Surveyors, land managers and flying instructors need a small four-rotor camera drone that flies a planned route by satellite positioning and films the ground straight below it. They buy it from specialist dealers, who demonstrate it, sell spares and do small repairs. Users drive to open ground, fly several batteries in a row and land on rough grass. The craft must be orange, so that it is easily found, and its heading must be readable from the ground.

The maker is a small light-engineering shop. It lays no laminates, can make no single piece larger than 300 mm in any direction, and will pay for no tool above €1,000.

| Need | Target or limit |
|---|---|
| Volume | 100 a year |
| Payload, camera included | 350 g, carried at three times its weight |
| Hover with the camera running | 23 min, at about 230 W |
| Supply | 22.2 V nominal, to suit dealers' chargers |
| Take-off mass, full payload | 3.2 kg at most |
| Packed for the car, propellers off | within 530 × 530 × 260 mm |
| Clearance over grass | 60 mm at least |
| Camera's view | unobstructed to 45° from straight down |
| Radio | control at 2.4 GHz, live picture at 5.8 GHz, picture also recorded aboard |
| Battery change | no tools, under 1 min; two independent catches; cannot go in upside down |
| Hard landing | twice the take-off weight on one foot, half as much sideways |
| Field repair | any propeller or landing leg changed with hex keys, hull closed |
| Weather | 0 to 35 °C; gets home through a light shower |
| Maker's cost | €1,400, for a dealer's price near €3,500 |

# The design

**What the numbers ask for**

At 3.2 kg the craft weighs 31 N, so each rotor must hold up 8 N and have plenty left for gusts. I take 20 N on one rotor as the gust case. The payload pulls 0.35 × 9.81 × 3, about 10 N; I use 11 N. A hard landing puts 63 N up and 31 N sideways on one foot. With a foot 176 mm below the arm, that is worse for the structure than any thrust.

**Large, slow propellers on fixed arms**

Hover power sets the rotor size. For the same lift, ideal power falls as diameter grows: 330 mm propellers would need 404/330 = 1.22 times as much as 404 mm ones and would break the 230 W limit. I choose 404 mm. The motors stand on a 600 mm diagonal, 424 mm apart along each side, so neighbouring discs clear each other by 20 mm. With the propellers off, the motors' outer edges span 475 mm. That fits the car space, so I don't need folding arms, whose hinges would add play where the landing moment is highest.

The motors are bought flat outrunners, 400 rpm per volt, driving directly. I estimate that a rotor lifts 6 N at 3,000 rpm with 0.12 N m. At 5,000 rpm that becomes 6 × (5/3)² = 17 N and 0.33 N m. The motor gives 0.024 N m per ampere: 0.21 N m continuously at 9 A, and about 0.35 N m at the controllers' 15 A limit. Four rotors give 68 N, over twice the heaviest weight. Each rotor runs on two 4 × 9 × 4 mm ball bearings. The hubs have handed M6 threads, so drive torque tightens them. They are tightened to 1.5 N m, and braking is limited to 0.2 N m. Red hubs mark the clockwise rotors.

**A metal and carbon frame inside a printed skin**

A moulded hull would break the tool limit, and laminates are ruled out. Sintered nylon needs no tool, so hull, lid and arms are PA12, filled and painted. Nylon alone is too soft for the arms. A 26 mm tube with a 2 mm wall has a seventh of the bending stiffness of a 16 × 14 mm carbon tube (1.7 GPa × 10,900 mm⁴ against about 100 GPa × 1,330 mm⁴). The bought tube therefore carries the load and the arm is a fairing.

On landing, the tube sees 63 N × 181 mm + 31 N × 176 mm = 17 N m where it leaves its socket: 17,000 × 8 / 1,331 = 102 MPa, moderate for carbon. A turned 6061 stem in its outer end carries the motor, so the motor screws clamp only metal. The stem is weakest where the aerial's window opens its underside: 6,100 N mm × 5.9 / 283 = 127 MPa, against a yield near 275 MPa.

Inboard, a milled socket holds each tube between two laser-cut 5052 plates whose middles are 27 mm apart. They take the landing moment as a pull and a push: 18.5 N m / 27 mm, about 680 N. The 1.5 mm inner plate has 19.8 mm² left beside its screw holes, so it sees 34 MPa.

The arms part from the hull 130 mm from the centre. This keeps the hull to about 202 mm across and an arm to 195 mm. The seam is bonded, filled and painted. The far end, where the pack goes in, is the rear; its two arms are white from the seam outward.

**Battery and camera side by side**

A battery inside the hull would sit under a screwed lid, which fails the one-minute change. It goes in a bay below, entered from the far end. Hanging the camera under a central bay would keep the craft balanced. But the camera and its mounts are 30 mm high. Under the bay's floor at 93 mm they would end at 63 mm, which leaves 3 mm over the grass limit and no place for the mission board. Longer legs would eat into the packing height. So the bay sits 29 mm left of centre and the camera goes to its right. The mission board hangs under the bay.

The camera is fixed, looking down, on four silicone dampers. A gimbal would steady the picture but would use payload and money, and the brief asks only for a view straight down.

**A pack that can go in only one way**

Six 5 Ah pouch cells give 22.2 V × 5 Ah = 111 Wh. The nylon case slides on two acetal rails under two ledges. A keel on the case meets a rib in the bay if the pack is upside down. A sprung latch hooks the pack's flange, and a captive thumb screw, 11 turns, is the second catch. The power plug mates dead; a key on the pack then precharges the craft and switches it on.

**Heat, wires and aerials**

The speed controllers are clamped to the baseplate through thermal pads. Slots of about 630 mm² under the hull's widest line let air in, and about 700 mm² in the belly lets it out. The motor leads enter each arm through a rubber boot and run down the tube. The video transmitter has its own black aluminium plate beside the bay. One control aerial leaves the near right arm and is held at the leg by a rubber sleeve, 2.8 mm across, pressed into a holder's 2.4 mm groove; the other is taped inside the hull. Glue at the leg would have to be cut before that leg could be changed.

**Building and servicing it**

Sockets, tubes and arms are bonded into the hull in a jig that keeps the motor seats level. Motors and legs follow, then the saddle and bay. Baseplate, controllers and power board are put together on the bench and go in through the hatch as one deck, with the flight deck above. Camera, transmitter and mission board follow, and the lid closes on four screws. The pack and propellers go on last.

**Check against the brief**

- Volume: suited to 100 a year; the only moulds are two small rubber ones.
- Piece size: met; the largest piece is the hull, about 261 mm across opposite shoulders. Tool cost: not costed; the moulds and the bonding jig must each be priced against €1,000.
- Payload: 11 N is about 3 N on each of the saddle's four camera mounts; these, its inserts and the hull's 1.8 mm belly are to be tested.
- Hover: 111 Wh × 0.8 / 230 W = 0.39 h, or 23 min with the camera alone. To be tested: that leaves no margin, and the 230 W isn't shown for the 2.5 kg below. If the craft draws more, it needs lighter pieces or larger cells; a full payload shortens it.
- Supply: met, 22.2 V.
- Mass: the budget is 2.35 kg with the camera, but the pieces and wire add up to nearer 2.5 kg. Full payload stays below 2.9 kg. Met on estimate, to be weighed.
- Packed size: met, 475 × 475 × 232.5 mm.
- Grass clearance: met, about 78 mm under the mission board's screw heads.
- View: met by the fixed pieces; the mission board's edge stays outside 50°. The camera's own loose cable comes nearer, and its lie is to be tested.
- Radio: bands and recorder met by bought units; range to be tested.
- Planned route: a satellite receiver with compass sits under the lid; how truly the craft holds a route is to be tested.
- Battery: no tools, two catches and one way in are met; the minute is to be tested.
- Landing: with the sideways push along the arm, the metal and carbon hold on paper, by nominal stress. The peak at the edge of the stem's window, the glued joints, and the nylon leg and pod have still to be worked out. A push across the arm, and the leg's inserts at up to about 140 N each, are to be tested.
- Repair: met for propellers and all four legs. The near right leg, once unscrewed, is lowered and drawn sideways off the aerial's sleeve. Its spare comes with a holder glued on, and the 2 mm key that turns the leg's screws presses the sleeve into the groove. The sleeve is squeezed by 0.4 mm; its grip in flight is to be tested.
- Weather: to be tested, with the controllers' heat at 35 °C and the pack's capacity at 0 °C. The motors are open, and the lid's gasket only sheds rain.
- Colour: met by the orange hull, lid, bay and front arms. Heading: to be tested from the ground. The red hubs mark only a diagonal, and from a distance the offset bay and camera are too little to tell front from back. So the two rear arms are white, at the cost of a second colour. They are 17.5 mm wide at their narrowest; an eye that resolves 0.3 mm per metre of distance can just make that out at 17.5 / 0.3 = 58 m.
- Cost: not costed; parts and labour must be added up against €1,400 before release. Tool-free nylon, flat laser-cut plates, stock tube, bought motors and a fixed camera serve it.

I accept two more trade-offs. The offset bay puts the balance point about 11 mm left, so the left rotors carry 11/212 = 5% more than average. A broken arm can't be unbolted. Two hazards stay open. The arms should bend at 70 to 85 Hz, still to be tested; the rotors' turns reach that band near full power, and blade passes cross it below hover speed. If the arms shake there, their stiffness or the controllers' top speed must change. A weak or hot cell in flight is only reported, since cutting the power would drop the craft. On that report the flight board is programmed to land the craft at once under power, while the pilot can still steer it clear of people; this is to be tested before release.

design.py (build123d, millimetres) builds the pieces and their assembly, and ends with product, the parts list, where each made piece names the folder of its shop programs. Its other words: bodies: what moves as one, the first standing still; joins: how the copies of a body hold; joints: a tree, each at 0 in the pose drawn; after: joints that move first; stops: copies that meet at the end of a range; springs: their two ends; order: each copy with the way it comes from, and how far; show: about six seconds of the product at work; comes_out: pulls right out; yearly: how many are made in a year; spec: the ratings, loads, sizes and flows of such a product; drives: what moves each axis; tools: tool points with their payload; balances: it walks, flies, swims or balances; harnesses: wires and cables with their ends, holds and runs, cut to length. Part 1 of 3:

FILE: design.py
"""Orange X quadcopter with a slide-in battery and a downward camera. Millimetres and degrees."""
import functools
import math

from build123d import *


# Layout
MOTOR_R = 300
ARM_Z = 176
ARM_ANGLES = (225, 315, 45, 135)  # near left, near right, far right, far left; the far end is the rear
BLADE_ANGLES = (5, 147, 113, 72)
CLOCKWISE = (True, False, True, False)  # seen from above; these carry the red hubs
QUARTERS = (0, 90, 180, 270)

# Holes and fits
CLEAR = {2: 2.4, 2.5: 2.9, 3: 3.4}  # ISO 273 medium
TAPPING_PILOT = 1.7
INSERT_L, INSERT_HOLE_L = 4, 5
PLAY = 0.3  # a side, between printed pieces
LEAD_IN, EDGE_BREAK = 0.5, 0.4
BOARD_T, BOARD_CORNER = 1.6, 3

# Hull. Rows: height, half width, fullness of the outline (2 a circle, 6 nearly square).
HULL_ROWS = [(137, 58, 5), (140, 64, 5.5), (146, 69.5, 6), (155, 75.5, 6), (163, 82, 6), (170, 86.5, 6.5), (176, 88, 6.5), (183, 85, 6.5),
             (192, 76.5, 6.5), (201, 67, 5.2), (210, 57, 3.6), (220, 43, 2.6), (228, 26, 2.2), (231.5, 12, 2), (232.5, 2, 2)]
BELLY_Z, CROWN_Z = HULL_ROWS[0][0], HULL_ROWS[-1][0]
WALL = 1.8
SHOULDER_R, SHOULDER_D, SHOULDER_BLEND = 130, 26, 30  # the arms part here to fit the printer; the bonded seam is filled and painted over
STUB_R, STUB_D = 80, 29
LID_W, LID_CORNER = 151, 22
LID_SCREW_PITCH, LID_SCREW_Z, DIMPLE_D, DIMPLE_H = 126, 196, 16, 8
LEDGE_Z, LEDGE_T = 187.5, 2.5
GASKET_T, GASKET_GAP = 3, 2  # squeezed by a third; it sheds rain, and the belly stays open to drain
LID_Z = LEDGE_Z + GASKET_GAP
LID_POST_D, LID_POST_Z = 6.5, 192
HATCH_W, HATCH_DIAGONAL = 138, 164
VENT_W, VENT_PITCH = 2.5, 6
INLETS, INLET_SLOTS, INLET_L, INLET_Z = [(0, 0), (90, 20), (180, 0)], 8, 11, 168.5  # 630 mm2 under the hull's widest line: bearing, offset
OUTLETS, OUTLET_SLOTS, OUTLET_L = [(18, -38), (18, -8), (18, 41), (36, 36)], 3, 24  # 700 mm2 in the belly
DRAIN_Y, DRAIN_L = 34, 12  # at the bottom of the gutter between the left flank and the bay's well

# Arm: a fairing on a carbon spar. It bends at 70 to 85 Hz, between a rotor's 50 turns and 100 blade passes a second in hover.
# Rows: distance from the craft's centre, width, height.
ARM_ROWS = [(SHOULDER_R, SHOULDER_D, SHOULDER_D), (170, 23.5, 23), (210, 21, 20), (245, 18.8, 17), (270, 17.5, 14.8), (282, 20, 13.8), (292, 27, 13.2)]
BLISTER_R, BLISTER_L, BLISTER_W, BLISTER_DROP = 156, 44, 21, 4.5
POD_D, POD_H, POD_EDGE = 34.5, 15, 4.5
LEAD_R, LEAD_HOLE, LEAD_SLOPE, BOOT_L = 238, 8, 30, 10
BOOT_BORE, BOOT_TIGHT = 5.4, 0.2
AERIAL_R, AERIAL_HOLE, AERIAL_SLOPE, AERIAL_TIP, FIN_T = 275, 5, 45, (286, -24), 5.5
AERIAL_SLEEVE_D, AERIAL_SLEEVE_BORE, AERIAL_SLEEVE_L = 2.8, 1.2, 4  # rubber, pressed into the holder's 2.4 groove, so that the leg comes off uncut
SPIGOT_D, SPIGOT_L, SPIGOT_FLAT = 21, 8, 9.5
SPAR_D, SPAR_BORE, SPAR_FROM, SPAR_TO, BOND = 16, 14, 72, 222, 0.2  # stock carbon tube, and the epoxy round it
SOCKET_R, SOCKET_T, SOCKET_W, SOCKET_D, SOCKET_END = 69, 12, 20, 19, 100
SOCKET_FOOT_W, SOCKET_FOOT_T, SOCKET_FOOT_PITCH, SOCKET_TOP_PITCH, SOCKET_THREAD = 36, 4, 29, 11, 7
ARM_RELIEF = [(146, 21), (194, 17.4)]  # the arm's bore between its two bonded lands: distance, diameter
STEM_D, STEM_FROM, STEM_STEP, STEM_TO, STEM_NECK_D = SPAR_BORE - BOND, 202, 246, 314, 11
STEM_BORES, STEM_FLAT_FROM, STEM_FLAT_T = [(11, 240), (8.5, 276)], 285, 6  # bores: diameter, end
SEAT_D, SEAT_T, SHAFT_ROOM, WELL_D = 28, 4, 8, 6.3
SEAT_Z = POD_H / 2 - SEAT_T
MOTOR_HOLES = [(8, 0), (0, 9.5), (-8, 0), (0, -9.5)]  # 16 x 19 motor foot

# Leg
LEG_LEAN, LEG_TOP_D, LEG_END_D, LEG_WALL = 6.5, 16, 10, 1.5
FLANGE_D, FLANGE_T, FLANGE_SUNK, FLANGE_FLAT, LEG_SCREW_AT = 28, 3, 2.5, 12.5, (7, 9)
LEG_SCREW_GRIP = 2.5  # flange left under a screw's spot face
FOOT_H, FOOT_EDGE = 10, 2
FOOT_PLUG_L, FOOT_TIGHT, BARB_D, BARB_L = 10, 0.6, 8.2, 3
LEG_Z = ARM_Z - POD_H / 2 + FLANGE_SUNK
LEG_L = (LEG_Z - FOOT_EDGE - (LEG_END_D / 2 - FOOT_EDGE) * math.sin(math.radians(LEG_LEAN))) / math.cos(math.radians(LEG_LEAN)) - FOOT_H + FOOT_EDGE

# Motor, heights from its foot
MOTOR_Z = ARM_Z + POD_H / 2
MOTOR_D, BELL_LIP_Z, BAND_Z, BAND_TOP, BELL_TOP, SPOKES = 51, 4.5, 5.7, 15, 22, 8
BAND_BORE, MAGNET_T, MAGNETS = 47.6, 1.8, 24
STATOR_D, STATOR_BORE, STATOR_Z, STATOR_H, TEETH = 43, 22, 6.5, 7, 18
SHAFT_D, BEARING_D, BEARING_W, BEARING_Z = 4, 9, 4, (0.5, 12)  # 684 bearings
STUD_D, STUD_L, COLLAR_D, COLLAR_T = 6, 10, 11, 0.8  # M6, and the collar that the hub seats on
PILOT_D, PILOT_L, PILOT_PLAY = 4, 4.5, 0.04  # the shaft's tip centres the propeller
SLEEVE_END, SLEEVE_Z, SPOKE_W = 28, 2.2, 2.6
MOTOR_FOOT_D, MOTOR_FOOT_T, TOOTH_W = 27, 4, 2.2

# Hub and propeller. Blade rows: radius, leading edge ahead of the axis, its rise, chord, twist, thickness.
HUB_D, HUB_H, HUB_GROOVES, HUB_GROOVE_PITCH, HUB_GROOVE_W, HUB_GROOVE_DEPTH = 18, 11.5, 5, 1.8, 0.8, 0.25
HUB_EDGE = 0.3
PROP_D, PROP_ROOT_T, PROP_HOLE_PITCH = 404, 3.4, 12
BLADE_ROWS = [(2, 8.6, 0.15, 17.2, 0, 2.8), (10, 8.8, 0.1, 17.6, 0, 2.8), (18, 9.5, 0.3, 19.5, 5, 3.1), (28, 11.5, 1, 26, 18, 3.2), (42, 14, 2, 36.5, 21, 3.2), (60, 15.5, 2.5, 42, 19, 3),
              (85, 15.5, 2.5, 41, 15, 2.7), (115, 14, 2.5, 36, 11.5, 2.3), (150, 11.5, 2, 28, 9, 1.8), (178, 8, 1, 20.5, 7.5, 1.4),
              (194, 4, 0.5, 14, 7, 1.1), (PROP_D / 2, -1.5, 0, 6, 6.5, 0.8)]

# Battery bay and what hangs on it
BAY_X, BAY_W, BAY_L, BAY_Z, BAY_TOP, BAY_EDGE = -29, 65, 148, 93, 160, 1.5
MISSION_W, MISSION_L, MISSION_AT, MISSION_GAP = 80, 100, (-36, -24), 12
MISSION_PILLARS = [(x, y) for x in (-57.5, -6.5) for y in (-69, 21)]
MISSION_LINK_Y, MISSION_CAMERA_Y, MISSION_VIDEO_X = 8, -30, -68  # sockets
MISSION_Z = BAY_Z - MISSION_GAP - BOARD_T
MISSION_HOLES = [(x - MISSION_AT[0], y - MISSION_AT[1]) for x, y in MISSION_PILLARS]
VIDEO_W, VIDEO_L, VIDEO_H, VIDEO_Y, VIDEO_Z, VIDEO_GAP = 17, 38, 44, -13, 96, 4
VIDEO_SEAM, VIDEO_PITCH = 2, 25.5
SINK_L, SINK_H, SINK_T, SINK_Z = 100, 40, 1.5, VIDEO_Z + VIDEO_H / 2
SINK_HOLES = [(y, z) for y in (26, 74) for z in (-15, 15)]  # from the transmitter's middle
VIDEO_X = BAY_X - BAY_W / 2 - VIDEO_GAP - VIDEO_W / 2
VIDEO_COAX_Z, VIDEO_COAX_L, COAX_HOLE_AT, COAX_HOLE = (10, 33), 3, (-77, -48), 6
BAY_WALL, BAY_FLOOR, DECK_T = 2, 2.5, 2
BAY_BOSSES, BOSS_D = [(x, s * y) for x, y in ((-28, 34), (14, 62)) for s in (-1, 1)], 8  # from the bay's middle
MOUTH_Y = BAY_L / 2
RAIL_L, RAIL_W, RAIL_T, RAIL_PITCH, RAIL_HOLE_PITCH, RAIL_RAMP = 140, 8, 4, 28, 100, 1.5
RAIL_Z = BAY_Z + BAY_FLOOR
KEEPER_X, KEEPER_RAMP, KEEPER_FLARE, SHELF_Y, SHELF_T = 27, 5, 3.5, -16, 1
KEEL_X, KEEL = 6, 3
PLUG_X, PLUG_Z, PLUG_W, PLUG_H, PLUG_PITCH, PLUG_HOLE_PITCH, PLUG_FLANGE_T = 12, 151.5, 15.5, 8.2, 7.2, 20.5, 2  # XT60I
BULKHEAD_Y, BULKHEAD_T, PLUG_MATED, DATA_PIN_RISE = 60, 5, 8, 2
LEAD_WINDOW, LEAD_WINDOW_AT = (26, 20), (-15, 4)
GROMMET_AT, GROMMET_HOLE, GROMMET_BORE = (15, 20), 11, 8
BUTTON_X, BUTTON_Y, BUTTON_PANEL, BUTTON_D, BUTTON_L = 20, 88.5, 7, 12, 13  # M12 panel button

# Battery pack: six pouch cells in series, 22.2 V 5 Ah
CELLS, CELL_W, CELL_L, CELL_T, TAB_W, TAB_PITCH, TAB_FOOT = 6, 55, 137, 6.5, 12, 36, 2.5
PAD_T, PAD_GAP, NOSE_PAD_T, NOSE_GAP, TAB_T = 3, 2, 1.5, 1, 0.3
FILM_W, FILM_L, FILM_T = 3.6, 22, 0.5  # thermistor
CASE_W, CASE_WALL, CASE_NOSE, CASE_Z = 60, 1.5, -71, RAIL_Z + RAIL_T
CASE_H = CELLS * CELL_T + 2 * (PAD_GAP + CASE_WALL)
CELL_Y, CELL_Z = CASE_NOSE + CASE_WALL + NOSE_GAP, CASE_Z + CASE_WALL + PAD_GAP
CASE_MID = CASE_Z + CASE_H / 2
HEAD_Y, HEAD_Z, HEAD_H, HEAD_DEPTH, HEAD_SCREW_SEAT = MOUTH_Y + 5, 124, 71, 11, 12
HEAD_SCREWS = [(x, y) for x in (-26, 26) for y in (-29, 29)]
MONITOR_W, MONITOR_H, BALANCE_AT, BALANCE_HOLE, FUSE_X = 60, 66, (0, -20), (21.5, 7.5), -9
KEY_AT, KEY_HOLE, KEY_H, COVER_T, COVER_TIGHT = (18, -20), 8, 3.5, 1.2, 0.3
GRIP_W, GRIP_T, GRIP_DEPTH, GRIP_LIP = 30, 4, 16, 3

# Latch and second catch, across from the bay's middle
LATCH_X, LATCH_Y, LATCH_Z, LATCH_T, LATCH_SWING = 41, 56, 113, 10, 10
LATCH_HUB_R, LATCH_BACK, LATCH_FACE, LATCH_TAIL, LATCH_HOOK, LATCH_NOSE = 4, 3, 7.5, 26, 3.8, 9
LATCH_ROOT, LATCH_BORE = 1.6, 3.1
LATCH_REACH = HEAD_Y + 2 * PLAY - LATCH_Y
PIN_D, PIN_L, PIN_GRIP, PIN_GROOVE, FORK_H, LUG_T = 3, 23, 20.4, 2.3, 20, 4.6  # DIN 6799 groove
PIN_Z = LATCH_Z + (LATCH_T - FORK_H) / 2
SPRING_D, SPRING_WIRE, SPRING_COILS, SPRING_FREE, SPRING_ARM, SPRING_POCKET = 5, 0.6, 8, 17, 14, 2
SPRING_L = LATCH_X + LATCH_BACK + SPRING_POCKET - BAY_W / 2
CATCH_X, CATCH_Z, EAR_D, EAR_L, LUG_SUNK = 40, 100, 9, 19.5, 1.4
THUMB_L, THUMB_THREAD, THUMB_GROOVE = 25, 4.5, 1.9
THUMB_TRAVEL = THUMB_L - EAR_L

# Inside the hull
PLATE_Z, PLATE_T, PLATE_W, PLATE_DIAGONAL = 166.5, 2, 134, 158
PLATE_TOP = PLATE_Z + PLATE_T
CABLE_WINDOW_AT, CABLE_WINDOW = (14, 0), (14, 30)
LINK_HOLE_AT, LINK_HOLE = (35, 31), 10
TIE_AT, TIE_SLOT, TIE_PITCH = (38, -46), (4, 2), 8
ESC_AT, ESC_L, ESC_W, ESC_H = (-4, -47), 40, 18, 8
THERMAL_T, THERMAL_GAP = 2, 1.5  # the rigid clip squeezes the pad by a quarter
CLIP_T, CLIP_W, CLIP_L, CLIP_BEND, CLIP_HOLE_PITCH, CLIP_PLAY = 0.8, 12, 39, 0.8, 30, 0.6
CLINCH_D, CLINCH_H, CLINCH_SHANK = 6.3, 1.5, 0.9  # M3 clinch nut, in a hole like the standoff's
STACK_PITCH, STANDOFF_D, STANDOFF_L, PILLAR_L, PILLAR_AF, PILLAR_THREAD = 45, 4.2, 8, 18, 5, 6  # M3 on a 45 square
POWER_W, POWER_Z = 60, PLATE_Z + STANDOFF_L
BATTERY_PADS_AT, ESC_PADS_AT, FLIGHT_LINK_AT, MISSION_LINK_AT = (-12, 4), (-26.5, -9), (-8.5, -25.5), (9, 25.5)
BATTERY_PAD_PITCH, BATTERY_PAD_HOLE, ESC_PAD_PITCH, ESC_PAD_HOLE = 9, 3.6, 4.5, 2.2
INNER_Z, INNER_T, INNER_W, INNER_L = POWER_Z + BOARD_T + PILLAR_L, 1.5, 56, 86
INNER_TOP = INNER_Z + INNER_T
DAMPER_D, DAMPER_H = 7, 6
FLIGHT_W, FLIGHT_PITCH, FLIGHT_Z = 40, 30.5, INNER_TOP + DAMPER_H  # M3 on a 30.5 square
SHIELD_W, SHIELD_T, SHIELD_Z = 55, 0.8, INNER_TOP + PILLAR_L
TAPE_W, TAPE_L, TAPE_T = 20, 30, 1
GNSS_D, GNSS_H, GNSS_Z = 40, 10, SHIELD_Z + SHIELD_T + TAPE_T
RADIO_X, RADIO_W, RADIO_L, RADIO_H, RADIO_Z = 44, 22, 34, 7, INNER_TOP + TAPE_T
RADIO_SOCKETS = [(5, -13), (-5, -13)]

# Camera
CAMERA_X, CAMERA_Y = 48, -26
SADDLE_W, SADDLE_L, SADDLE_X, SADDLE_Z, SADDLE_TOP = 41, 86, 51, 131, 146.5
CAMERA_W, CAMERA_L, CAMERA_CORNER, CAMERA_TOP, CAMERA_LID_T = 53, 80, 5, 127, 2.5
HOUSING_MOUTH, HOUSING_FLOOR, HOUSING_Z = (48, 68), (39, 61), 109
HOOD_D, HOOD_H, LENS_Y = 28, 6, -12
CAMERA_SEAM, HOUSING_FLANGE_T, HOUSING_WALL = CAMERA_TOP - CAMERA_LID_T, 2, 1.6
HOUSING_SCREWS = [(x, y) for x in (-17, 17) for y in (-37, 37)]
SADDLE_SCREWS = [(46, -32), (46, -12)]
CAMERA_DAMPERS = [(SADDLE_X + x, CAMERA_Y + y) for x in (-12, 12) for y in (-19, 19)]
SENSOR_W, SENSOR_PITCH, SENSOR_Z, LENS_D, LENS_L = 32, 28, 120, 14, 14  # board camera with an M12 lens
GLASS_D, GLASS_T, GLASS_Z = 20, 1, HOUSING_Z - HOOD_H + 1
CAMERA_HOLE_AT, CAMERA_HOLE = (0, 22), 6

UP = (Align.CENTER, Align.CENTER, Align.MIN)
DOWN = (Align.CENTER, Align.CENTER, Align.MAX)
CUT = Mode.SUBTRACT
FLIP = Rot(180, 0, 0)


def square(pitch):
    return [(x * pitch / 2, y * pitch / 2) for x, y in ((-1, -1), (1, -1), (1, 1), (-1, 1))]


def turned(angle, x, y, *z):
    """A point turned about the vertical axis."""
    c, s = math.cos(math.radians(angle)), math.sin(math.radians(angle))
    return [x * c - y * s, x * s + y * c, *z]


def level(z):
    return Plane.XY.offset(z)


def across_arm(angle, r):
    """The plane square to an arm: its x points down, its z outward."""
    return Plane(turned(angle, r, 0, ARM_Z), x_dir=(0, 0, -1), z_dir=turned(angle, 1, 0, 0))


def along_arm(r):
    """A place on the axis of an arm that lies along +x; its z points outward."""
    return Pos(r, 0, 0) * Rot(0, 90, 0)


def upright(x, y, z, way=1):
    """A place whose z points along +y, or along -y if way is -1."""
    return Pos(x, y, z) * Rot(-90 * way, 0, 0)


def insert_holes(places, thread, depth=INSERT_HOLE_L):
    with Locations(*places):
        Cylinder((thread + 1) / 2, depth, align=DOWN, mode=CUT)


def octagon(width, diagonal, corner=6):
    with BuildSketch(mode=Mode.PRIVATE) as s:
        Rectangle(width, width)
        Rectangle(diagonal, diagonal, rotation=45, mode=Mode.INTERSECT)
        fillet(s.vertices(), corner)
    return s.sketch


def hull_section(z, half, fullness):
    turns = [k * math.pi / 16 for k in range(32)]
    radii = [half / (abs(math.cos(a)) ** fullness + abs(math.sin(a)) ** fullness) ** (1 / fullness) for a in turns]
    points = [Vector(r * math.cos(a), r * math.sin(a), z) for r, a in zip(radii, turns)]
    return Wire([Edge.make_spline(points, periodic=True, parameters=list(range(len(points) + 1)))])


@functools.cache
def hull_body(wall=0.0):
    """Dome and belly as one loft; with a wall, the room inside them."""
    rows = []
    for k, (z, half, fullness) in enumerate(HULL_ROWS):
        below, above = HULL_ROWS[max(k - 1, 0)], HULL_ROWS[min(k + 1, len(HULL_ROWS) - 1)]
        slope = math.atan2(above[0] - below[0], above[1] - below[1]) if k else 0
        rows.append((z + wall * math.cos(slope), half - wall * math.sin(slope), fullness))
    return Solid.make_loft([hull_section(*row) for row in rows])


def arm_body():
    planes = [Plane((r, 0, 0), x_dir=(0, 1, 0), z_dir=(1, 0, 0)) for r, _, _ in ARM_ROWS]
    return Solid.make_loft([Wire([Edge.make_ellipse(w / 2, h / 2, plane)]) for plane, (_, w, h) in zip(planes, ARM_ROWS)])


def blade_section(hand, r, lead, rise, chord, twist, thick):
    """A cambered aerofoil; hand is 1 on an anticlockwise blade, -1 on a clockwise one."""
    def point(along, side):
        height = thick * (side * 1.3 * math.sqrt(along) * (1 - 0.93 * along) + min(twist / 10, 1) * 1.6 * along * (1 - along))
        back, up = turned(-twist, along * chord, height)
        return Vector(r, hand * (lead - back), PROP_ROOT_T / 2 + rise + up)
    stations = (1, 0.75, 0.5, 0.28, 0.12, 0.03)
    points = [*(point(s, 1) for s in stations), point(0, 0), *(point(s, -1) for s in reversed(stations))]
    return Wire([Edge.make_spline(points, parameters=list(range(len(points)))), Edge.make_line(points[-1], points[0])])


def propeller(hand):
    blade = Solid.make_loft([blade_section(hand, *row) for row in BLADE_ROWS])
    with BuildPart() as p:
        Cylinder(HUB_D / 2 + 0.2, PROP_ROOT_T, align=UP, rotation=(0, 0, 90))
        fillet(p.edges().filter_by(GeomType.CIRCLE), 0.4)
        with PolarLocations(0, 2):
            add(blade)
        Hole(PILOT_D / 2)
        with GridLocations(PROP_HOLE_PITCH, 0, 2, 1):
            Hole(1.55)
    return p.part


# Places that a hole and its fastener share
LID_INSERTS = [Pos(x, y, LID_POST_Z) for x, y in square(LID_SCREW_PITCH)]
SOCKET_FEET, SOCKET_TOPS = ([tuple(turned(a, SOCKET_R + SOCKET_T / 2, s * pitch / 2)) for a in ARM_ANGLES for s in (-1, 1)] for pitch in (SOCKET_FOOT_PITCH, SOCKET_TOP_PITCH))
CLIP_HOLES = [tuple(turned(a, ESC_AT[0], ESC_AT[1] + s * CLIP_HOLE_PITCH / 2)) for a in QUARTERS for s in (-1, 1)]
PLATE_HOLES = SOCKET_FEET + [(BAY_X + x, y) for x, y in BAY_BOSSES]
LEG_AXIS = Rot(0, LEG_LEAN, 0)
LEG_SCREWS = [Pos(x * LEG_SCREW_AT[0], y * LEG_SCREW_AT[1], 0) * LEG_AXIS * FLIP for x, y in square(2)]  # along the leg, so that a straight driver passes it
POD_INSERTS = [Pos(MOTOR_R, 0, LEG_Z - ARM_Z) * at * Pos(0, 0, -PLAY) for at in LEG_SCREWS]
LEAD_WAY = Pos(LEAD_R, 0, POD_H / 2 + 0.5) * Rot(0, 90 - LEAD_SLOPE, 0)
AERIAL_WAY = Pos(AERIAL_R, 0, -POD_H / 2) * Rot(0, 90 + AERIAL_SLOPE, 0)
STEM_WINDOWS = [(LEAD_WAY, LEAD_HOLE, 14), (AERIAL_WAY, AERIAL_HOLE, 9)]  # place, diameter, depth
ROOF_INSERTS = [Pos(x, y, PLATE_Z) for x, y in BAY_BOSSES]
FLOOR_INSERTS = [Pos(x - BAY_X, y, BAY_Z) * FLIP for x, y in MISSION_PILLARS]
RAIL_HOLES = [(x * RAIL_PITCH, y * RAIL_HOLE_PITCH) for x, y in sorted(square(1))]
PLUG_INSERTS = [upright(PLUG_X + s * PLUG_HOLE_PITCH / 2, BULKHEAD_Y, PLUG_Z) for s in (-1, 1)]
CATCH_INSERT = upright(CATCH_X, MOUTH_Y - LUG_SUNK, CATCH_Z)
SINK_INSERTS = [Pos(SINK_T - VIDEO_GAP - BAY_W / 2, VIDEO_Y + y, SINK_Z + z) * Rot(0, -90, 0) for y, z in SINK_HOLES]
CASE_INSERTS = [upright(x, HEAD_Y, HEAD_Z + z) for x, z in HEAD_SCREWS]
SADDLE_INSERTS = [Pos(x, y, BELLY_Z) for x, y in SADDLE_SCREWS]
DAMPER_INSERTS = [Pos(x, y, CAMERA_TOP + DAMPER_H) * FLIP for x, y in CAMERA_DAMPERS]
GRUB_PLACE = Rot(0, 0, 180 / SPOKES) * Pos(SHAFT_D / 2, 0, BELL_TOP - 2) * Rot(0, 90, 0)


# Airframe

def hull_room():
    """The hollow under the hatch, less the well and the bosses that stand in it."""
    with BuildPart() as p:
        add(hull_body(WALL))
        split(bisect_by=level(LEDGE_Z - LEDGE_T), keep=Keep.BOTTOM)
        with Locations((BAY_X, 0, BAY_TOP + DECK_T)):
            Box(BAY_W + 2 * (PLAY + DECK_T), 2 * BAY_L, BAY_TOP - BAY_Z, align=DOWN, mode=CUT)
        with Locations(*[across_arm(a, PLATE_DIAGONAL / 2 + LEAD_IN) for a in ARM_ANGLES]):
            Cylinder(SOCKET_D / 2 + 3, SHOULDER_R - STUB_R, align=UP, mode=CUT)
        with Locations(upright(BUTTON_X, BUTTON_Y - BUTTON_PANEL, ARM_Z)):
            Cylinder(BUTTON_D / 2 + 3.5, BUTTON_PANEL, align=UP, mode=CUT)
    return p.part


def shoulder_bore():
    """Room for an arm's keyed spigot, its spar and its socket, which two cheeks clock."""
    with BuildPart() as p:
        with BuildSketch():
            Circle(SPIGOT_D / 2 + BOND)
            with Locations((SPIGOT_FLAT + BOND, 0)):
                Rectangle(SPIGOT_D, SPIGOT_D, align=(Align.MIN, Align.CENTER), mode=CUT)
        extrude(amount=-SPIGOT_L - BOND)
        with Locations((0, 0, -SPIGOT_L - BOND)):
            Cone(SPAR_D / 2 + BOND, SPAR_D / 2 + BOND + LEAD_IN, LEAD_IN, align=DOWN)
        Cylinder(SPAR_D / 2 + BOND, SHOULDER_R - SOCKET_END, align=DOWN)
        with Locations((0, 0, SOCKET_R + SOCKET_T - SHOULDER_R)):
            Cylinder(SOCKET_D / 2 + BOND, SOCKET_END + LEAD_IN - SOCKET_R - SOCKET_T, align=UP)
            Box(SHOULDER_D, SOCKET_W + 2 * BOND, 2, align=DOWN)
    return p.part


def make_hull():
    room, bore, hatch = hull_room(), shoulder_bore(), octagon(HATCH_W, HATCH_DIAGONAL)
    with BuildPart() as p:
        add(hull_body())
        with Locations(*[across_arm(a, STUB_R) for a in ARM_ANGLES]):
            Cone(STUB_D / 2, SHOULDER_D / 2, SHOULDER_R - STUB_R, align=UP)
        armpits = [e for e in p.edges().filter_by(GeomType.BSPLINE) if min(abs(e.center().X), abs(e.center().Y)) > LID_SCREW_PITCH / 2]
        fillet(armpits, SHOULDER_BLEND)
        add(room, mode=CUT)
        # Recess for the lid, the hatch, and posts that locate the lid and limit the gasket's squeeze
        with BuildSketch(level(LEDGE_Z)):
            RectangleRounded(LID_W + 2 * PLAY, LID_W + 2 * PLAY, LID_CORNER + PLAY)
        extrude(amount=CROWN_Z, mode=CUT)
        extrude(level(LEDGE_Z - LEDGE_T - 1) * hatch, amount=2 * LEDGE_T, mode=CUT)
        with Locations(*LID_INSERTS):
            Cylinder(LID_POST_D / 2, LID_POST_Z - LEDGE_Z, align=DOWN)
        # Well for the battery bay, open toward the far side
        with Locations((BAY_X, -MOUTH_Y - PLAY, BAY_TOP)):
            Box(BAY_W + 2 * PLAY, 2 * BAY_L, BAY_TOP - BAY_Z, align=(Align.CENTER, Align.MIN, Align.MAX), mode=CUT)
        with BuildSketch(level(BAY_TOP)):
            with Locations(*[(BAY_X + x, y) for x, y in BAY_BOSSES]):
                Circle(BOSS_D / 2 + PLAY)
            with Locations(LEAD_WINDOW_AT):
                RectangleRounded(*LEAD_WINDOW, 4)
        extrude(amount=DECK_T, mode=CUT)
        with Locations(*[across_arm(a, SHOULDER_R) for a in ARM_ANGLES]):
            add(bore, mode=CUT)
        # Seat of the arming button
        with Locations(upright(BUTTON_X, BUTTON_Y, ARM_Z)):
            Cylinder(BUTTON_D / 2 + 1.5, BUTTON_PANEL - 0.5, align=DOWN)
            Cylinder((BUTTON_D + PLAY) / 2, BUTTON_PANEL + 1, align=DOWN, mode=CUT)
        with Locations(upright(BUTTON_X, BUTTON_Y - BUTTON_PANEL, ARM_Z)):
            Cylinder(BUTTON_D / 2 + 2.5, 4, align=DOWN, mode=CUT)
        with BuildSketch(level(BELLY_Z)):
            with Locations(GROMMET_AT):
                Circle(GROMMET_HOLE / 2)
            with Locations(*SADDLE_SCREWS):
                Circle(CLEAR[3] / 2)
            with Locations(COAX_HOLE_AT):
                Circle(COAX_HOLE / 2)
            with Locations((BAY_X - BAY_W / 2 - PLAY - DECK_T, DRAIN_Y)):
                Rectangle(VENT_W, DRAIN_L, align=(Align.MAX, Align.CENTER))
        extrude(amount=PLATE_TOP - BELLY_Z, mode=CUT)
        # The rotors' wash comes in beside the speed controllers and leaves by the belly
        with BuildSketch(*[Plane(turned(a, HATCH_W / 2, offset, INLET_Z), x_dir=(0, 0, 1), z_dir=turned(a, 1, 0, 0)) for a, offset in INLETS]):
            with GridLocations(0, VENT_PITCH, 1, INLET_SLOTS):
                SlotOverall(INLET_L, VENT_W)
        extrude(amount=BUTTON_Y + WALL - HATCH_W / 2, mode=CUT)
        with BuildSketch(level(BELLY_Z)):
            with Locations(*OUTLETS):
                with GridLocations(VENT_PITCH, 0, OUTLET_SLOTS, 1):
                    SlotOverall(OUTLET_L, VENT_W, rotation=90)
        extrude(amount=2 * WALL, mode=CUT)
        insert_holes(LID_INSERTS, 2.5)
    return p.part


def make_dome_lid():
    hatch = octagon(HATCH_W, HATCH_DIAGONAL)
    with BuildPart() as room:
        extrude(level(LEDGE_Z) * hatch, amount=CROWN_Z)
        add(hull_body(WALL), mode=Mode.INTERSECT)
    with BuildPart() as p:
        with BuildSketch(level(LID_Z)):
            RectangleRounded(LID_W, LID_W, LID_CORNER)
        extrude(amount=CROWN_Z)
        add(hull_body(), mode=Mode.INTERSECT)
        add(room.part, mode=CUT)
        with Locations(*LID_INSERTS):
            Cylinder(LID_POST_D / 2 + PLAY, LID_POST_Z - LID_Z, align=DOWN, mode=CUT)
        with Locations(*[(x, y, LID_SCREW_Z) for x, y in square(LID_SCREW_PITCH)]):
            Cone(2.6, DIMPLE_D / 2, DIMPLE_H, align=UP, mode=CUT)
            Cylinder(CLEAR[2.5] / 2, LID_SCREW_Z - LID_Z, align=DOWN, mode=CUT)
    return p.part


def make_lid_gasket():
    hatch = octagon(HATCH_W, HATCH_DIAGONAL)
    with BuildPart() as p:
        with BuildSketch():
            RectangleRounded(LID_W, LID_W, LID_CORNER)
            add(hatch, mode=CUT)
            with Locations(*square(LID_SCREW_PITCH)):
                Circle(LID_POST_D / 2 + PLAY, mode=CUT)
        extrude(amount=GASKET_T)
    return p.part


def make_arm():
    """Along +x, with the craft's centre as origin."""
    tip = SHOULDER_R - SPIGOT_L
    with BuildPart() as p:
        with Locations((MOTOR_R, 0, 0)):
            Cylinder(POD_D / 2, POD_H)
        fillet(p.edges().filter_by(GeomType.CIRCLE), POD_EDGE)
        add(arm_body())
        with BuildSketch(Plane.XZ):
            with Locations((BLISTER_R, -BLISTER_DROP)):
                Ellipse(BLISTER_L / 2, BLISTER_W / 2)
                Rectangle(BLISTER_L, BLISTER_W, align=(Align.CENTER, Align.MAX), mode=CUT)
        revolve(axis=Axis((0, 0, -BLISTER_DROP), (1, 0, 0)))
        # Spigot, with a flat that clocks it
        with BuildSketch(Plane.YZ.offset(tip)):
            Circle(SPIGOT_D / 2)
            with Locations((0, -SPIGOT_FLAT)):
                Rectangle(SPIGOT_D, SPIGOT_D, align=(Align.CENTER, Align.MAX), mode=CUT)
        extrude(amount=SPIGOT_L)
        chamfer(p.faces().sort_by(Axis.X)[0].edges(), LEAD_IN)
        # Bore for spar and stem
        spar, plug, neck = ((d / 2 + BOND) for d in (SPAR_D, STEM_D, STEM_NECK_D))
        (start, wide), (end, narrow) = ARM_RELIEF
        with BuildSketch():
            Polygon((tip, 0), (STEM_TO + LEAD_IN, 0), (STEM_TO + LEAD_IN, neck), (STEM_STEP + LEAD_IN, neck), (STEM_STEP, neck + LEAD_IN), (STEM_STEP, plug), (SPAR_TO, plug),
                    (SPAR_TO, spar), (end + 2, spar), (end, narrow / 2), (start, wide / 2), (start - 4, spar), (tip, spar), align=None)
        revolve(axis=Axis.X, mode=CUT)
        # Leads and aerial are pushed in on the slant, and the bore guides them into the hull
        with Locations(LEAD_WAY):
            Cylinder(LEAD_HOLE / 2, 28, mode=CUT)
        with Locations(AERIAL_WAY):
            Cylinder(AERIAL_HOLE / 2, 16, mode=CUT)
        # Pod: the motor seat above, wells for the motor's screws, the leg's flange below
        with Locations((MOTOR_R, 0, POD_H / 2)):
            Cylinder(SEAT_D / 2 + PLAY, SEAT_T, align=DOWN, mode=CUT)
            with Locations(*MOTOR_HOLES):
                Hole(WELL_D / 2, POD_H)
        with BuildSketch(level(LEG_Z - ARM_Z)):
            with Locations((MOTOR_R, 0)):
                Circle(FLANGE_D / 2 + PLAY)
            with Locations((MOTOR_R, FLANGE_FLAT + PLAY)):
                Rectangle(FLANGE_D, FLANGE_D, align=(Align.CENTER, Align.MIN), mode=CUT)
        extrude(amount=-FLANGE_T, mode=CUT)
        insert_holes([at * Pos(0, 0, 1) for at in POD_INSERTS], 2.5, INSERT_HOLE_L + 2)
    return p.part


def make_arm_socket():
    """Holds a spar's root between baseplate and inner plate, which take its moment as a pull and a push. The origin is the arm's."""
    foot, top, middle = PLATE_Z - ARM_Z, INNER_Z - ARM_Z, SOCKET_R + SOCKET_T / 2
    with BuildPart() as p:
        with BuildSketch(Plane.YZ.offset(SOCKET_R)):
            with Locations((0, foot)):
                Rectangle(SOCKET_W, top - foot, align=(Align.CENTER, Align.MIN))
                Rectangle(SOCKET_FOOT_W, SOCKET_FOOT_T, align=(Align.CENTER, Align.MAX))
        extrude(amount=SOCKET_T)
        with Locations(along_arm(SOCKET_END)):
            Cylinder(SOCKET_D / 2, SOCKET_END - middle, align=DOWN)
            Cylinder((SPAR_D + BOND) / 2, SOCKET_END - SPAR_FROM + LEAD_IN, align=DOWN, mode=CUT)
            Hole(SPAR_BORE / 2)
        chamfer(p.faces().sort_by(Axis.X)[-1].edges(), EDGE_BREAK)
        with Locations((middle, 0, foot)):
            with GridLocations(0, SOCKET_FOOT_PITCH, 1, 2):
                Hole(1.5)
        with Locations((middle, 0, top)):
            with GridLocations(0, SOCKET_TOP_PITCH, 1, 2):
                Hole(1.5, SOCKET_THREAD)
                Hole(1.25, SOCKET_THREAD + 1.5)
    return p.part


def make_motor_stem():
    """Carries the motor from the spar's end; the motor's screws clamp metal only. The origin is the arm's."""
    plug, neck, edge = STEM_D / 2, STEM_NECK_D / 2, EDGE_BREAK
    (wide, wide_end), (narrow, narrow_end) = ((d / 2, end) for d, end in STEM_BORES)
    point = math.tan(math.radians(31))
    with BuildPart() as p:
        with BuildSketch():
            Polygon((STEM_FROM, wide), (wide_end, wide), (wide_end + (wide - narrow) * point, narrow), (narrow_end, narrow), (narrow_end + narrow * point, 0),
                    (STEM_TO, 0), (STEM_TO, neck - edge), (STEM_TO - edge, neck), (STEM_STEP, neck), (STEM_STEP, plug - edge), (STEM_STEP - edge, plug),
                    (STEM_FROM + edge, plug), (STEM_FROM, plug - edge), align=None)
        revolve(axis=Axis.X)
        with Locations((STEM_FLAT_FROM, 0, SEAT_Z), (STEM_FLAT_FROM, 0, SEAT_Z - STEM_FLAT_T - STEM_D)):
            Box(2 * SEAT_D, STEM_D, STEM_D, align=(Align.MIN, Align.CENTER, Align.MIN), mode=CUT)
        with Locations(*[(MOTOR_R + x, y) for x, y in MOTOR_HOLES[::2]]):
            Hole(CLEAR[3] / 2)
        for way, d, depth in STEM_WINDOWS:
            with Locations(way):
                Cylinder(d / 2, 2 * depth, mode=CUT)
    return p.part


def make_motor_seat():
    with BuildPart() as p:
        with BuildSketch():
            Circle(SEAT_D / 2)
            Circle(SHAFT_ROOM / 2, mode=CUT)
            with Locations(*MOTOR_HOLES):
                Circle(CLEAR[3] / 2, mode=CUT)
        extrude(amount=SEAT_T)
    return p.part


def make_leg():
    with BuildPart() as p:
        with Locations(LEG_AXIS):
            Cone(LEG_END_D / 2, LEG_TOP_D / 2, LEG_L, align=DOWN)
        # Four low ribs run out from under the flange
        for angle in QUARTERS:
            with BuildSketch(Plane(LEG_AXIS * Rot(0, 0, angle) * Rot(90, 0, 0))):
                Polygon((LEG_TOP_D / 2 - 1, 0), (LEG_TOP_D / 2 - 1, -22), (LEG_TOP_D / 2 + 1.2, 0), align=None)
            extrude(amount=0.8, both=True)
        split(bisect_by=level(-FLANGE_T), keep=Keep.BOTTOM)
        with BuildSketch():
            Circle(FLANGE_D / 2)
            with Locations((0, FLANGE_FLAT)):
                Rectangle(FLANGE_D, FLANGE_D, align=(Align.CENTER, Align.MIN), mode=CUT)
        extrude(amount=-FLANGE_T)
        with Locations(*[at * Pos(0, 0, LEG_SCREW_GRIP) for at in LEG_SCREWS]):
            Cylinder(CLEAR[2.5] / 2, 2 * FLANGE_T, align=DOWN, mode=CUT)
            Cylinder(3, FLANGE_T, align=UP, mode=CUT)
        with Locations(LEG_AXIS * Pos(0, 0, -LEG_L)):
            Cylinder(LEG_END_D / 2 - LEG_WALL, FOOT_PLUG_L, align=UP, mode=CUT)
            with Locations((0, 0, FOOT_PLUG_L)):
                Cylinder(BARB_D / 2, BARB_L + PLAY, align=DOWN, mode=CUT)
                Cone(LEG_END_D / 2 - LEG_WALL, LEG_TOP_D / 2 - LEG_WALL - 0.5, LEG_L, align=UP, mode=CUT)
    return p.part


def make_foot():
    with BuildPart() as p:
        Cylinder(LEG_END_D / 2, FOOT_H, align=DOWN)
        fillet(p.edges().sort_by(Axis.Z)[0], FOOT_EDGE)
        Cylinder((LEG_END_D + FOOT_TIGHT) / 2 - LEG_WALL, FOOT_PLUG_L - BARB_L, align=UP)
        with Locations((0, 0, FOOT_PLUG_L)):
            Cone(BARB_D / 2, BARB_D / 2 - 1, BARB_L, align=DOWN)
    return p.part


def make_aerial_holder():
    """A fin between the near right arm and its leg; the origin is the arm's."""
    top, (tip_r, tip_z) = -POD_H / 2 - 1, AERIAL_TIP
    mouth = Vector(AERIAL_R + 1, 0, top)
    way = Vector(tip_r, 0, tip_z) - mouth
    with BuildPart() as p:
        with BuildSketch(Plane.XZ) as fin:
            Polygon((AERIAL_R - 2.5, top), (AERIAL_R + 2, top - 10), (tip_r + 2, tip_z - 6), (MOTOR_R - 6, tip_z - 6), (MOTOR_R - 6, top), align=None)
            fillet(fin.vertices().sort_by(Axis.X)[1], 16)
        extrude(amount=FIN_T / 2, both=True)
        with Locations(Pos(MOTOR_R, 0, LEG_Z - ARM_Z) * LEG_AXIS):
            Cone(LEG_END_D / 2 + 0.05, LEG_TOP_D / 2 + 0.05, LEG_L, align=DOWN, mode=CUT)
            Box(LEG_TOP_D + 3, 2, 20, align=DOWN, mode=CUT)
        with Locations(Plane(mouth - way * 0.1, x_dir=Vector(0, 1, 0).cross(way), z_dir=way)):  # groove for the aerial
            Cylinder(1.2, 1.15 * way.length, align=UP, mode=CUT)
            Box(2.4, FIN_T, 1.15 * way.length, align=(Align.CENTER, Align.MIN, Align.MIN), mode=CUT)
    return p.part


def make_hub():
    """Tapped right through. Red hubs are left-hand and plain ones right-hand, so that both tighten in flight."""
    with BuildPart() as p:
        Cylinder(HUB_D / 2, HUB_H, align=UP)
        chamfer(p.edges().filter_by(GeomType.CIRCLE), HUB_EDGE)
        with BuildSketch(Plane.XZ):
            with Locations((HUB_D / 2, HUB_H / 2)):
                with GridLocations(0, HUB_GROOVE_PITCH, 1, HUB_GROOVES):
                    Rectangle(2 * HUB_GROOVE_DEPTH, HUB_GROOVE_W)
        revolve(axis=Axis.Z, mode=CUT)
        Hole(STUD_D / 2)
        with GridLocations(PROP_HOLE_PITCH, 0, 2, 1):
            Hole(1.5)
    return p.part


# Battery bay and pack; x counts from the bay's middle

def make_battery_bay():
    side, roof = BAY_W / 2, BAY_TOP - BAY_WALL
    swing, latch_mid, tail_stop = math.radians(LATCH_SWING), LATCH_Z + LATCH_T / 2, LATCH_TAIL - 2
    with BuildPart() as p:
        with Locations((0, 0, BAY_Z)):
            Box(BAY_W, BAY_L, BAY_TOP - BAY_Z, align=UP)
        fillet([e for e in p.edges() if e.center().Z < BAY_TOP - 1 and e.center().Y < MOUTH_Y - 1], BAY_EDGE)
        with Locations((0, BAY_WALL, RAIL_Z)):
            Box(BAY_W - 2 * BAY_WALL, BAY_L, roof - RAIL_Z, align=UP, mode=CUT)
        chamfer(p.faces().sort_by(Axis.Y)[-1].inner_wires()[0].edges(), 0.8)
        with Locations(*ROOF_INSERTS):
            Cylinder(BOSS_D / 2, PLATE_Z - BAY_TOP, align=DOWN)
        chamfer(p.edges().group_by(Axis.Z)[-1], LEAD_IN)
        with Locations(*[(x - BAY_X, y, RAIL_Z) for x, y in MISSION_PILLARS]):
            Cylinder(3.8, RAIL_T - 0.5, align=UP)
        # Two ledges, flared at the mouth, keep the pack on its rails; a shelf keeps the battery lead off it
        nose, foot = BAY_WALL - MOUTH_Y, CASE_Z + CASE_H + 2 * PLAY
        with BuildSketch(Plane.YZ.offset(KEEPER_X), Plane.YZ.offset(-side)):
            Polygon((nose, foot), (MOUTH_Y - KEEPER_RAMP, foot), (MOUTH_Y, foot + KEEPER_FLARE), (MOUTH_Y, BAY_TOP), (MOUTH_Y - BAY_WALL, BAY_TOP),
                    (BULKHEAD_Y, foot + BAY_WALL), (nose, foot + BAY_WALL), align=None)
        extrude(amount=side - KEEPER_X)
        with Locations((0, SHELF_Y, foot + PLAY)):
            Box(2 * KEEPER_X, BULKHEAD_Y - SHELF_Y, SHELF_T, align=(Align.CENTER, Align.MIN, Align.MIN))
        # The keel of a pack that is offered upside down meets this rib
        with Locations((-KEEL_X, MOUTH_Y - KEEPER_RAMP, roof)):
            Box(KEEL + 1, MOUTH_Y - KEEPER_RAMP - BULKHEAD_Y + BULKHEAD_T, roof - foot - PLAY, align=(Align.CENTER, Align.MAX, Align.MAX))
        # Bulkhead for the plug
        with Locations((PLUG_X, BULKHEAD_Y, roof)):
            Box(PLUG_HOLE_PITCH + 9, BULKHEAD_T, roof - foot - PLAY, align=(Align.CENTER, Align.MAX, Align.MAX))
        with BuildSketch(Plane(upright(PLUG_X, BULKHEAD_Y, PLUG_Z))):
            SlotCenterToCenter(PLUG_PITCH, 7)
        extrude(amount=-BULKHEAD_T, mode=CUT)
        # Fork, stops and spring peg of the latch, and the lug of the second catch
        with BuildSketch(level(PIN_Z), level(PIN_Z + FORK_H - LUG_T)):
            with Locations((LATCH_X, LATCH_Y)):
                Circle(4.5)
                Rectangle(LATCH_X - side, 9, align=(Align.MAX, Align.CENTER))
                Circle((PIN_D + PLAY) / 2, mode=CUT)
        extrude(amount=LUG_T)
        with Locations((side, LATCH_Y + 12, latch_mid)):
            Box(LATCH_X + LATCH_BACK - side, 4, LATCH_T, align=(Align.MIN, Align.CENTER, Align.CENTER))
        with Locations((side, LATCH_Y - tail_stop, latch_mid)):
            Box(LATCH_X + LATCH_BACK / math.cos(swing) - tail_stop * math.tan(swing) - side, 4, LATCH_T, align=(Align.MIN, Align.MIN, Align.CENTER))
        with Locations(Pos(side, LATCH_Y - SPRING_ARM, latch_mid) * Rot(0, 90, 0)):
            Cone(1.7, 1.3, 3, align=UP)
        with BuildSketch(Plane(upright(CATCH_X, MOUTH_Y, CATCH_Z))):
            Circle(EAR_D / 2)
            Rectangle(CATCH_X - side, EAR_D, align=(Align.MAX, Align.CENTER))
        extrude(amount=-9)
        with Locations(CATCH_INSERT):
            Cylinder(2.6, LUG_SUNK, align=UP, mode=CUT)
        # Bosses hold the transmitter's plate off the wall
        with Locations(*SINK_INSERTS):
            Cylinder(BOSS_D / 2 - 0.5, VIDEO_GAP - SINK_T, align=DOWN)
        with BuildSketch(level(BAY_TOP)):
            with Locations((LEAD_WINDOW_AT[0] - BAY_X, LEAD_WINDOW_AT[1])):
                RectangleRounded(*LEAD_WINDOW, 4)
        extrude(amount=-BAY_WALL, mode=CUT)
        with Locations(*[(x, y, BAY_Z) for x, y in RAIL_HOLES]):
            Cylinder(CLEAR[3] / 2, BAY_FLOOR, align=UP, mode=CUT)
        insert_holes(ROOF_INSERTS + FLOOR_INSERTS, 3)
        insert_holes([CATCH_INSERT], 3, 6.5)
        insert_holes(PLUG_INSERTS + SINK_INSERTS, 2.5)
    return p.part


def make_rail():
    with BuildPart() as p:
        Box(RAIL_L, RAIL_W, RAIL_T, align=UP)
        chamfer(p.edges().filter_by(Axis.Y).group_by(Axis.Z)[-1], RAIL_RAMP)
        insert_holes([(s * RAIL_HOLE_PITCH / 2, 0, RAIL_T) for s in (-1, 1)], 3)
    return p.part


def latch_outline():
    """A rocker about the origin: the hook and its ramp at +y, the finger pad at -y."""
    tooth = LATCH_BACK - LATCH_HOOK
    with BuildSketch(mode=Mode.PRIVATE) as s:
        Polygon((LATCH_BACK, -LATCH_TAIL), (LATCH_FACE, -LATCH_TAIL), (LATCH_FACE, LATCH_REACH + LATCH_NOSE), (LATCH_BACK + 1, LATCH_REACH + LATCH_NOSE),
                (tooth, LATCH_REACH + 1), (tooth, LATCH_REACH), (LATCH_BACK, LATCH_REACH), align=None)
        Circle(LATCH_HUB_R)
        fillet([v for v in s.vertices() if abs(v.X - LATCH_BACK) < 0.01 and v.Y > -LATCH_TAIL + 1], LATCH_ROOT)
        fillet(s.vertices().group_by(Axis.X)[-1], 2)
    return s.sketch


def make_latch():
    outline = latch_outline()
    with BuildPart() as p:
        extrude(outline, amount=LATCH_T)
        Hole(LATCH_BORE / 2)
        with Locations(Pos(LATCH_BACK, -SPRING_ARM, LATCH_T / 2) * Rot(0, 90, 0)):
            Cylinder(SPRING_D / 2 + 0.5, SPRING_POCKET, align=UP, mode=CUT)
    return p.part


def make_latch_spring():
    with BuildPart() as p:
        Cylinder(SPRING_D / 2, SPRING_L, align=UP)
        Hole(SPRING_D / 2 - SPRING_WIRE)
    return p.part

def make_pack_case():
    side = BAY_W / 2
    with BuildPart() as p:
        with BuildSketch(Plane(upright(0, MOUTH_Y, CASE_MID, -1))):
            RectangleRounded(CASE_W, CASE_H, 2)
        extrude(amount=MOUTH_Y - CASE_NOSE)
        chamfer(p.faces().sort_by(Axis.Y)[0].edges(), 1)
        with Locations((KEEL_X, CASE_NOSE + 1, CASE_Z)):
            Box(KEEL, 20, KEEL, align=(Align.CENTER, Align.MIN, Align.MAX))
        # Flange, with a tooth for the latch and an ear for the thumb screw
        with BuildSketch(Plane(upright(0, HEAD_Y, 0, -1))):
            with Locations((0, HEAD_Z)):
                RectangleRounded(BAY_W, HEAD_H, 4)
            with Locations((side, LATCH_Z + LATCH_T / 2)):
                Rectangle(LATCH_X + LATCH_BACK - LATCH_ROOT - side, LATCH_T, align=(Align.MIN, Align.CENTER))
            with Locations((CATCH_X, CATCH_Z)):
                Rectangle(CATCH_X - side, EAR_D, align=(Align.MAX, Align.CENTER))
            with Locations((PLUG_X, PLUG_Z)):
                Rectangle(PLUG_W + 1, PLUG_H + 1, mode=CUT)
            with Locations((FUSE_X, PLUG_Z)):
                RectangleRounded(22, PLUG_H + 1, 1, mode=CUT)
        extrude(amount=HEAD_Y - MOUTH_Y)
        # The ear brings the knurl out past the head, and the screw's clip runs in its counterbore
        with Locations(upright(CATCH_X, MOUTH_Y, CATCH_Z)):
            Cylinder(EAR_D / 2, EAR_L, align=UP)
            Cylinder(CLEAR[3] / 2, EAR_L, align=UP, mode=CUT)
            Cylinder(2.6, THUMB_TRAVEL - 0.4, align=UP, mode=CUT)
        with BuildSketch(Plane(upright(0, HEAD_Y, CASE_MID, -1))):
            RectangleRounded(CELL_W + 2 * PLAY, CASE_H - 2 * CASE_WALL, 0.5)
        extrude(amount=HEAD_Y - CASE_NOSE - CASE_WALL, mode=CUT)
        insert_holes(CASE_INSERTS, 2.5)
    return p.part


def make_pack_head():
    """A cap over the monitor board; z = 0 is its rim, and its bosses clamp the board to the case."""
    with BuildPart() as p:
        with BuildSketch():
            RectangleRounded(BAY_W, HEAD_H, 4)
        extrude(amount=-HEAD_DEPTH)
        fillet(p.edges().group_by(Axis.Z)[0], BAY_EDGE)
        with BuildSketch():
            RectangleRounded(MONITOR_W + 0.6, MONITOR_H + 0.6, 2)
        extrude(amount=CASE_WALL - HEAD_DEPTH, mode=CUT)
        with Locations(*[(x, y, -BOARD_T) for x, y in HEAD_SCREWS]):
            Cylinder(3.2, HEAD_SCREW_SEAT - BOARD_T, align=DOWN)
        with Locations(*[(x, y, -HEAD_SCREW_SEAT) for x, y in HEAD_SCREWS]):
            Hole(CLEAR[2.5] / 2)
        # Two ribs back the board where the tab spacers bear on it
        with Locations((0, 0, -BOARD_T)):
            with GridLocations(2 * HEAD_SCREWS[-1][0], 0, 2, 1):
                Box(2, 2 * HEAD_SCREWS[-1][1] - 5, HEAD_DEPTH - BOARD_T - CASE_WALL, align=DOWN)
        with BuildSketch(level(-HEAD_DEPTH)):
            with Locations(BALANCE_AT):
                RectangleRounded(*BALANCE_HOLE, 1)
            with Locations(KEY_AT):
                Circle(KEY_HOLE / 2)
        extrude(amount=CASE_WALL, mode=CUT)
        # Grip, with a lip for the fingertips
        with BuildSketch(Plane.YZ) as grip:
            with Locations((0, -HEAD_DEPTH - GRIP_DEPTH)):
                Rectangle(GRIP_T, GRIP_DEPTH, align=(Align.CENTER, Align.MIN))
                Rectangle(GRIP_T + 2 * GRIP_LIP, GRIP_LIP, align=(Align.CENTER, Align.MAX))
            fillet([v for v in grip.vertices() if v.Y < -HEAD_DEPTH - 1], 1.2)
        extrude(amount=GRIP_W / 2, both=True)
    return p.part


def make_socket_cover():
    """The power key's boot, and on a strap from it the bung of the balance socket; z = 0 lies on the head's face."""
    (x, y), (w, h) = BALANCE_AT, BALANCE_HOLE
    with BuildPart() as p:
        with BuildSketch():
            SlotCenterPoint(((x - w / 2 + KEY_AT[0]) / 2, y), KEY_AT, KEY_HOLE + 3)
        extrude(amount=-COVER_T)
        with BuildSketch():
            with Locations(BALANCE_AT):
                RectangleRounded(w + COVER_TIGHT, h + COVER_TIGHT, 1)
                RectangleRounded(w - 2 * COVER_T, h - 2 * COVER_T, 0.5, mode=CUT)
            with Locations(KEY_AT):
                Circle((KEY_HOLE + COVER_TIGHT) / 2)
        extrude(amount=CASE_WALL + 0.7)
        with Locations((*KEY_AT, CASE_WALL)):
            Cone(KEY_HOLE / 2 + 0.5, KEY_HOLE / 2, 1, align=UP)
        with Locations(KEY_AT):
            Cylinder(KEY_HOLE / 2 - 1, CASE_WALL + 1, align=UP, mode=CUT)
            Cone(1.5, 1.3, HEAD_DEPTH - BOARD_T - KEY_H - PLAY, align=UP)
    return p.part


def make_tab_spacer():
    """A comb that is slid over the tabs from the side: it parts them, and stops the cells' bodies on the board. The origin is on the board, level with the stack's middle."""
    inner, outer = (TAB_PITCH - TAB_W) / 2, (TAB_PITCH + TAB_W) / 2 + 0.8
    with BuildPart() as p:
        with Locations((inner, 0, 0)):
            Box(CELL_W / 2 - inner, HEAD_Y - CELL_Y - CELL_L, CASE_H - 2 * (CASE_WALL + PLAY), align=(Align.MIN, Align.MAX, Align.CENTER))
        with BuildSketch(Plane.YZ):
            with GridLocations(0, CELL_T, 1, CELLS):
                Rectangle(HEAD_Y, TAB_FOOT + 2 * PLAY)
                Rectangle(3, TAB_FOOT + 1.6)
        extrude(amount=outer, mode=CUT)
    return p.part


def make_cell_pad():
    with BuildPart() as p:
        with BuildSketch():
            RectangleRounded(CELL_W - 5, CELL_L - 7, 2)
            with Locations((0, CELL_L / 2)):  # room for the thermistor
                RectangleRounded(FILM_W + 3, FILM_L + 4, 1, mode=CUT)
        extrude(amount=PAD_T)
    return p.part


def make_nose_pad():
    with BuildPart() as p:
        with BuildSketch():
            RectangleRounded(CELL_W - 5, CELLS * CELL_T - 2, 2)
        extrude(amount=NOSE_PAD_T)
    return p.part


def make_transmitter_plate():
    """Carries the transmitter and spreads its heat along the bay's side; the origin is behind the transmitter's middle."""
    with BuildPart() as p:
        with BuildSketch():
            with Locations(((SINK_L - VIDEO_L) / 2, 0)):
                RectangleRounded(SINK_L, SINK_H, 3)
            with Locations(*SINK_HOLES, *square(VIDEO_PITCH)):
                Circle(CLEAR[2.5] / 2, mode=CUT)
        extrude(amount=SINK_T)
    return p.part


# Inside the hull

def make_baseplate():
    """The frame's lower chord: it carries the bay, and spreads the speed controllers' heat."""
    with BuildPart() as p:
        extrude(octagon(PLATE_W, PLATE_DIAGONAL), amount=PLATE_T)
        with BuildSketch():
            with Locations(*PLATE_HOLES):
                Circle(CLEAR[3] / 2)
            with PolarLocations(SOCKET_R - PLAY, 4, 45):
                Rectangle(SOCKET_T, SOCKET_W + 2 * PLAY, align=(Align.MIN, Align.CENTER))
            with Locations(*square(STACK_PITCH), *CLIP_HOLES):
                Circle(STANDOFF_D / 2)
            with Locations(LEAD_WINDOW_AT):
                RectangleRounded(*LEAD_WINDOW, 4)
            with Locations(CABLE_WINDOW_AT):
                RectangleRounded(*CABLE_WINDOW, 4)
            with Locations(LINK_HOLE_AT):
                Circle(LINK_HOLE / 2)
            with PolarLocations(0, 4):
                with Locations(TIE_AT):
                    with GridLocations(0, TIE_PITCH, 1, 2):
                        SlotOverall(*TIE_SLOT)
        extrude(amount=PLATE_T, mode=CUT)
    return p.part


def make_controller_clip():
    half, top = ESC_W / 2 + CLIP_PLAY, THERMAL_GAP + ESC_H
    with BuildPart() as p:
        with BuildSketch(Plane.XZ) as s:
            Rectangle(CLIP_L, CLIP_T, align=(Align.CENTER, Align.MIN))
            Rectangle(2 * (half + CLIP_T), top + CLIP_T, align=(Align.CENTER, Align.MIN))
            Rectangle(2 * half, top, align=(Align.CENTER, Align.MIN), mode=CUT)
            for x, y, radius in ((half, top, CLIP_BEND), (half + CLIP_T, CLIP_T, CLIP_BEND),
                                 (half + CLIP_T, top + CLIP_T, CLIP_BEND + CLIP_T), (half, 0, CLIP_BEND + CLIP_T)):
                fillet([v for v in s.vertices() if math.dist((abs(v.X), v.Y), (x, y)) < 0.01], radius)
        extrude(amount=CLIP_W / 2, both=True)
        with GridLocations(CLIP_HOLE_PITCH, 0, 2, 1):
            Hole(CLEAR[3] / 2)
    return p.part


def make_thermal_pad():
    with BuildPart() as p:
        with BuildSketch():
            RectangleRounded(ESC_L - 4, ESC_W - 3, 1)
        extrude(amount=THERMAL_T)
    return p.part


def make_mounting_pad():
    with BuildPart() as p:
        with BuildSketch():
            RectangleRounded(TAPE_W, TAPE_L, 2)
        extrude(amount=TAPE_T)
    return p.part


def make_inner_plate():
    """The frame's upper chord: a cross from socket to socket, with a shelf for the radio."""
    with BuildPart() as p:
        with BuildSketch() as s:
            with Locations(((INNER_L - INNER_W) / 2, 0)):
                Rectangle(INNER_L, RADIO_L + 2)
            Rectangle(INNER_W, INNER_W)
            with PolarLocations(0, 4, 45):
                Rectangle(PLATE_DIAGONAL / 2, SOCKET_W, align=(Align.MIN, Align.CENTER))
            fillet(s.vertices(), 3)
            with Locations(*square(STACK_PITCH), *square(FLIGHT_PITCH), *SOCKET_TOPS):
                Circle(CLEAR[3] / 2, mode=CUT)
        extrude(amount=INNER_T)
    return p.part


def make_shield():
    with BuildPart() as p:
        with BuildSketch():
            RectangleRounded(SHIELD_W, SHIELD_W, 5)
            with Locations(*square(STACK_PITCH)):
                Circle(CLEAR[3] / 2, mode=CUT)
        extrude(amount=SHIELD_T)
    return p.part


def bare_board(width, length, holes, hole_d=3.2):
    with BuildPart() as p:
        with BuildSketch():
            RectangleRounded(width, length, BOARD_CORNER)
            with Locations(*holes):
                Circle(hole_d / 2, mode=CUT)
        extrude(amount=BOARD_T)
    return p.part


def make_power_board():
    with BuildPart() as p:
        add(bare_board(POWER_W, POWER_W, square(STACK_PITCH)))
        with Locations(BATTERY_PADS_AT):
            with GridLocations(BATTERY_PAD_PITCH, 0, 2, 1):
                Hole(BATTERY_PAD_HOLE / 2)
        with PolarLocations(0, 4):
            with Locations(ESC_PADS_AT, (ESC_PADS_AT[0], ESC_PADS_AT[1] - ESC_PAD_PITCH)):
                Hole(ESC_PAD_HOLE / 2)
    return p.part


def make_flight_board():
    return bare_board(FLIGHT_W, FLIGHT_W, square(FLIGHT_PITCH))


def make_monitor_board():
    with BuildPart() as p:
        add(bare_board(MONITOR_W, MONITOR_H, HEAD_SCREWS, 2.7))
        with Locations((PLUG_X, PLUG_Z - HEAD_Z)):
            with GridLocations(PLUG_PITCH, 0, 2, 1):
                Hole(2.25)  # XT60 pins
    return p.part


# Under the hull

def make_mission_board():
    return bare_board(MISSION_W, MISSION_L, MISSION_HOLES)


def make_payload_saddle():
    with BuildPart() as p:
        with BuildSketch(level(SADDLE_Z)):
            with Locations((SADDLE_X, CAMERA_Y)):
                RectangleRounded(SADDLE_W, SADDLE_L, 2)
        extrude(amount=SADDLE_TOP - SADDLE_Z)
        fillet(p.edges().group_by(Axis.Z)[0], BAY_EDGE)
        # It bears on the belly's flat, and clears the curve
        add(hull_body(-0.3).split(level(BELLY_Z)), mode=CUT)
        with Locations(*DAMPER_INSERTS):
            Cylinder(DAMPER_D / 2 + 1.5, DAMPER_H, align=UP, mode=CUT)
        insert_holes(DAMPER_INSERTS + SADDLE_INSERTS, 3, SADDLE_TOP - SADDLE_Z)
    return p.part


def camera_outline():
    with BuildSketch(mode=Mode.PRIVATE) as s:
        Rectangle(CAMERA_W, CAMERA_L)
        chamfer(s.vertices(), CAMERA_CORNER)
        fillet(s.vertices(), 2)
    return s.sketch
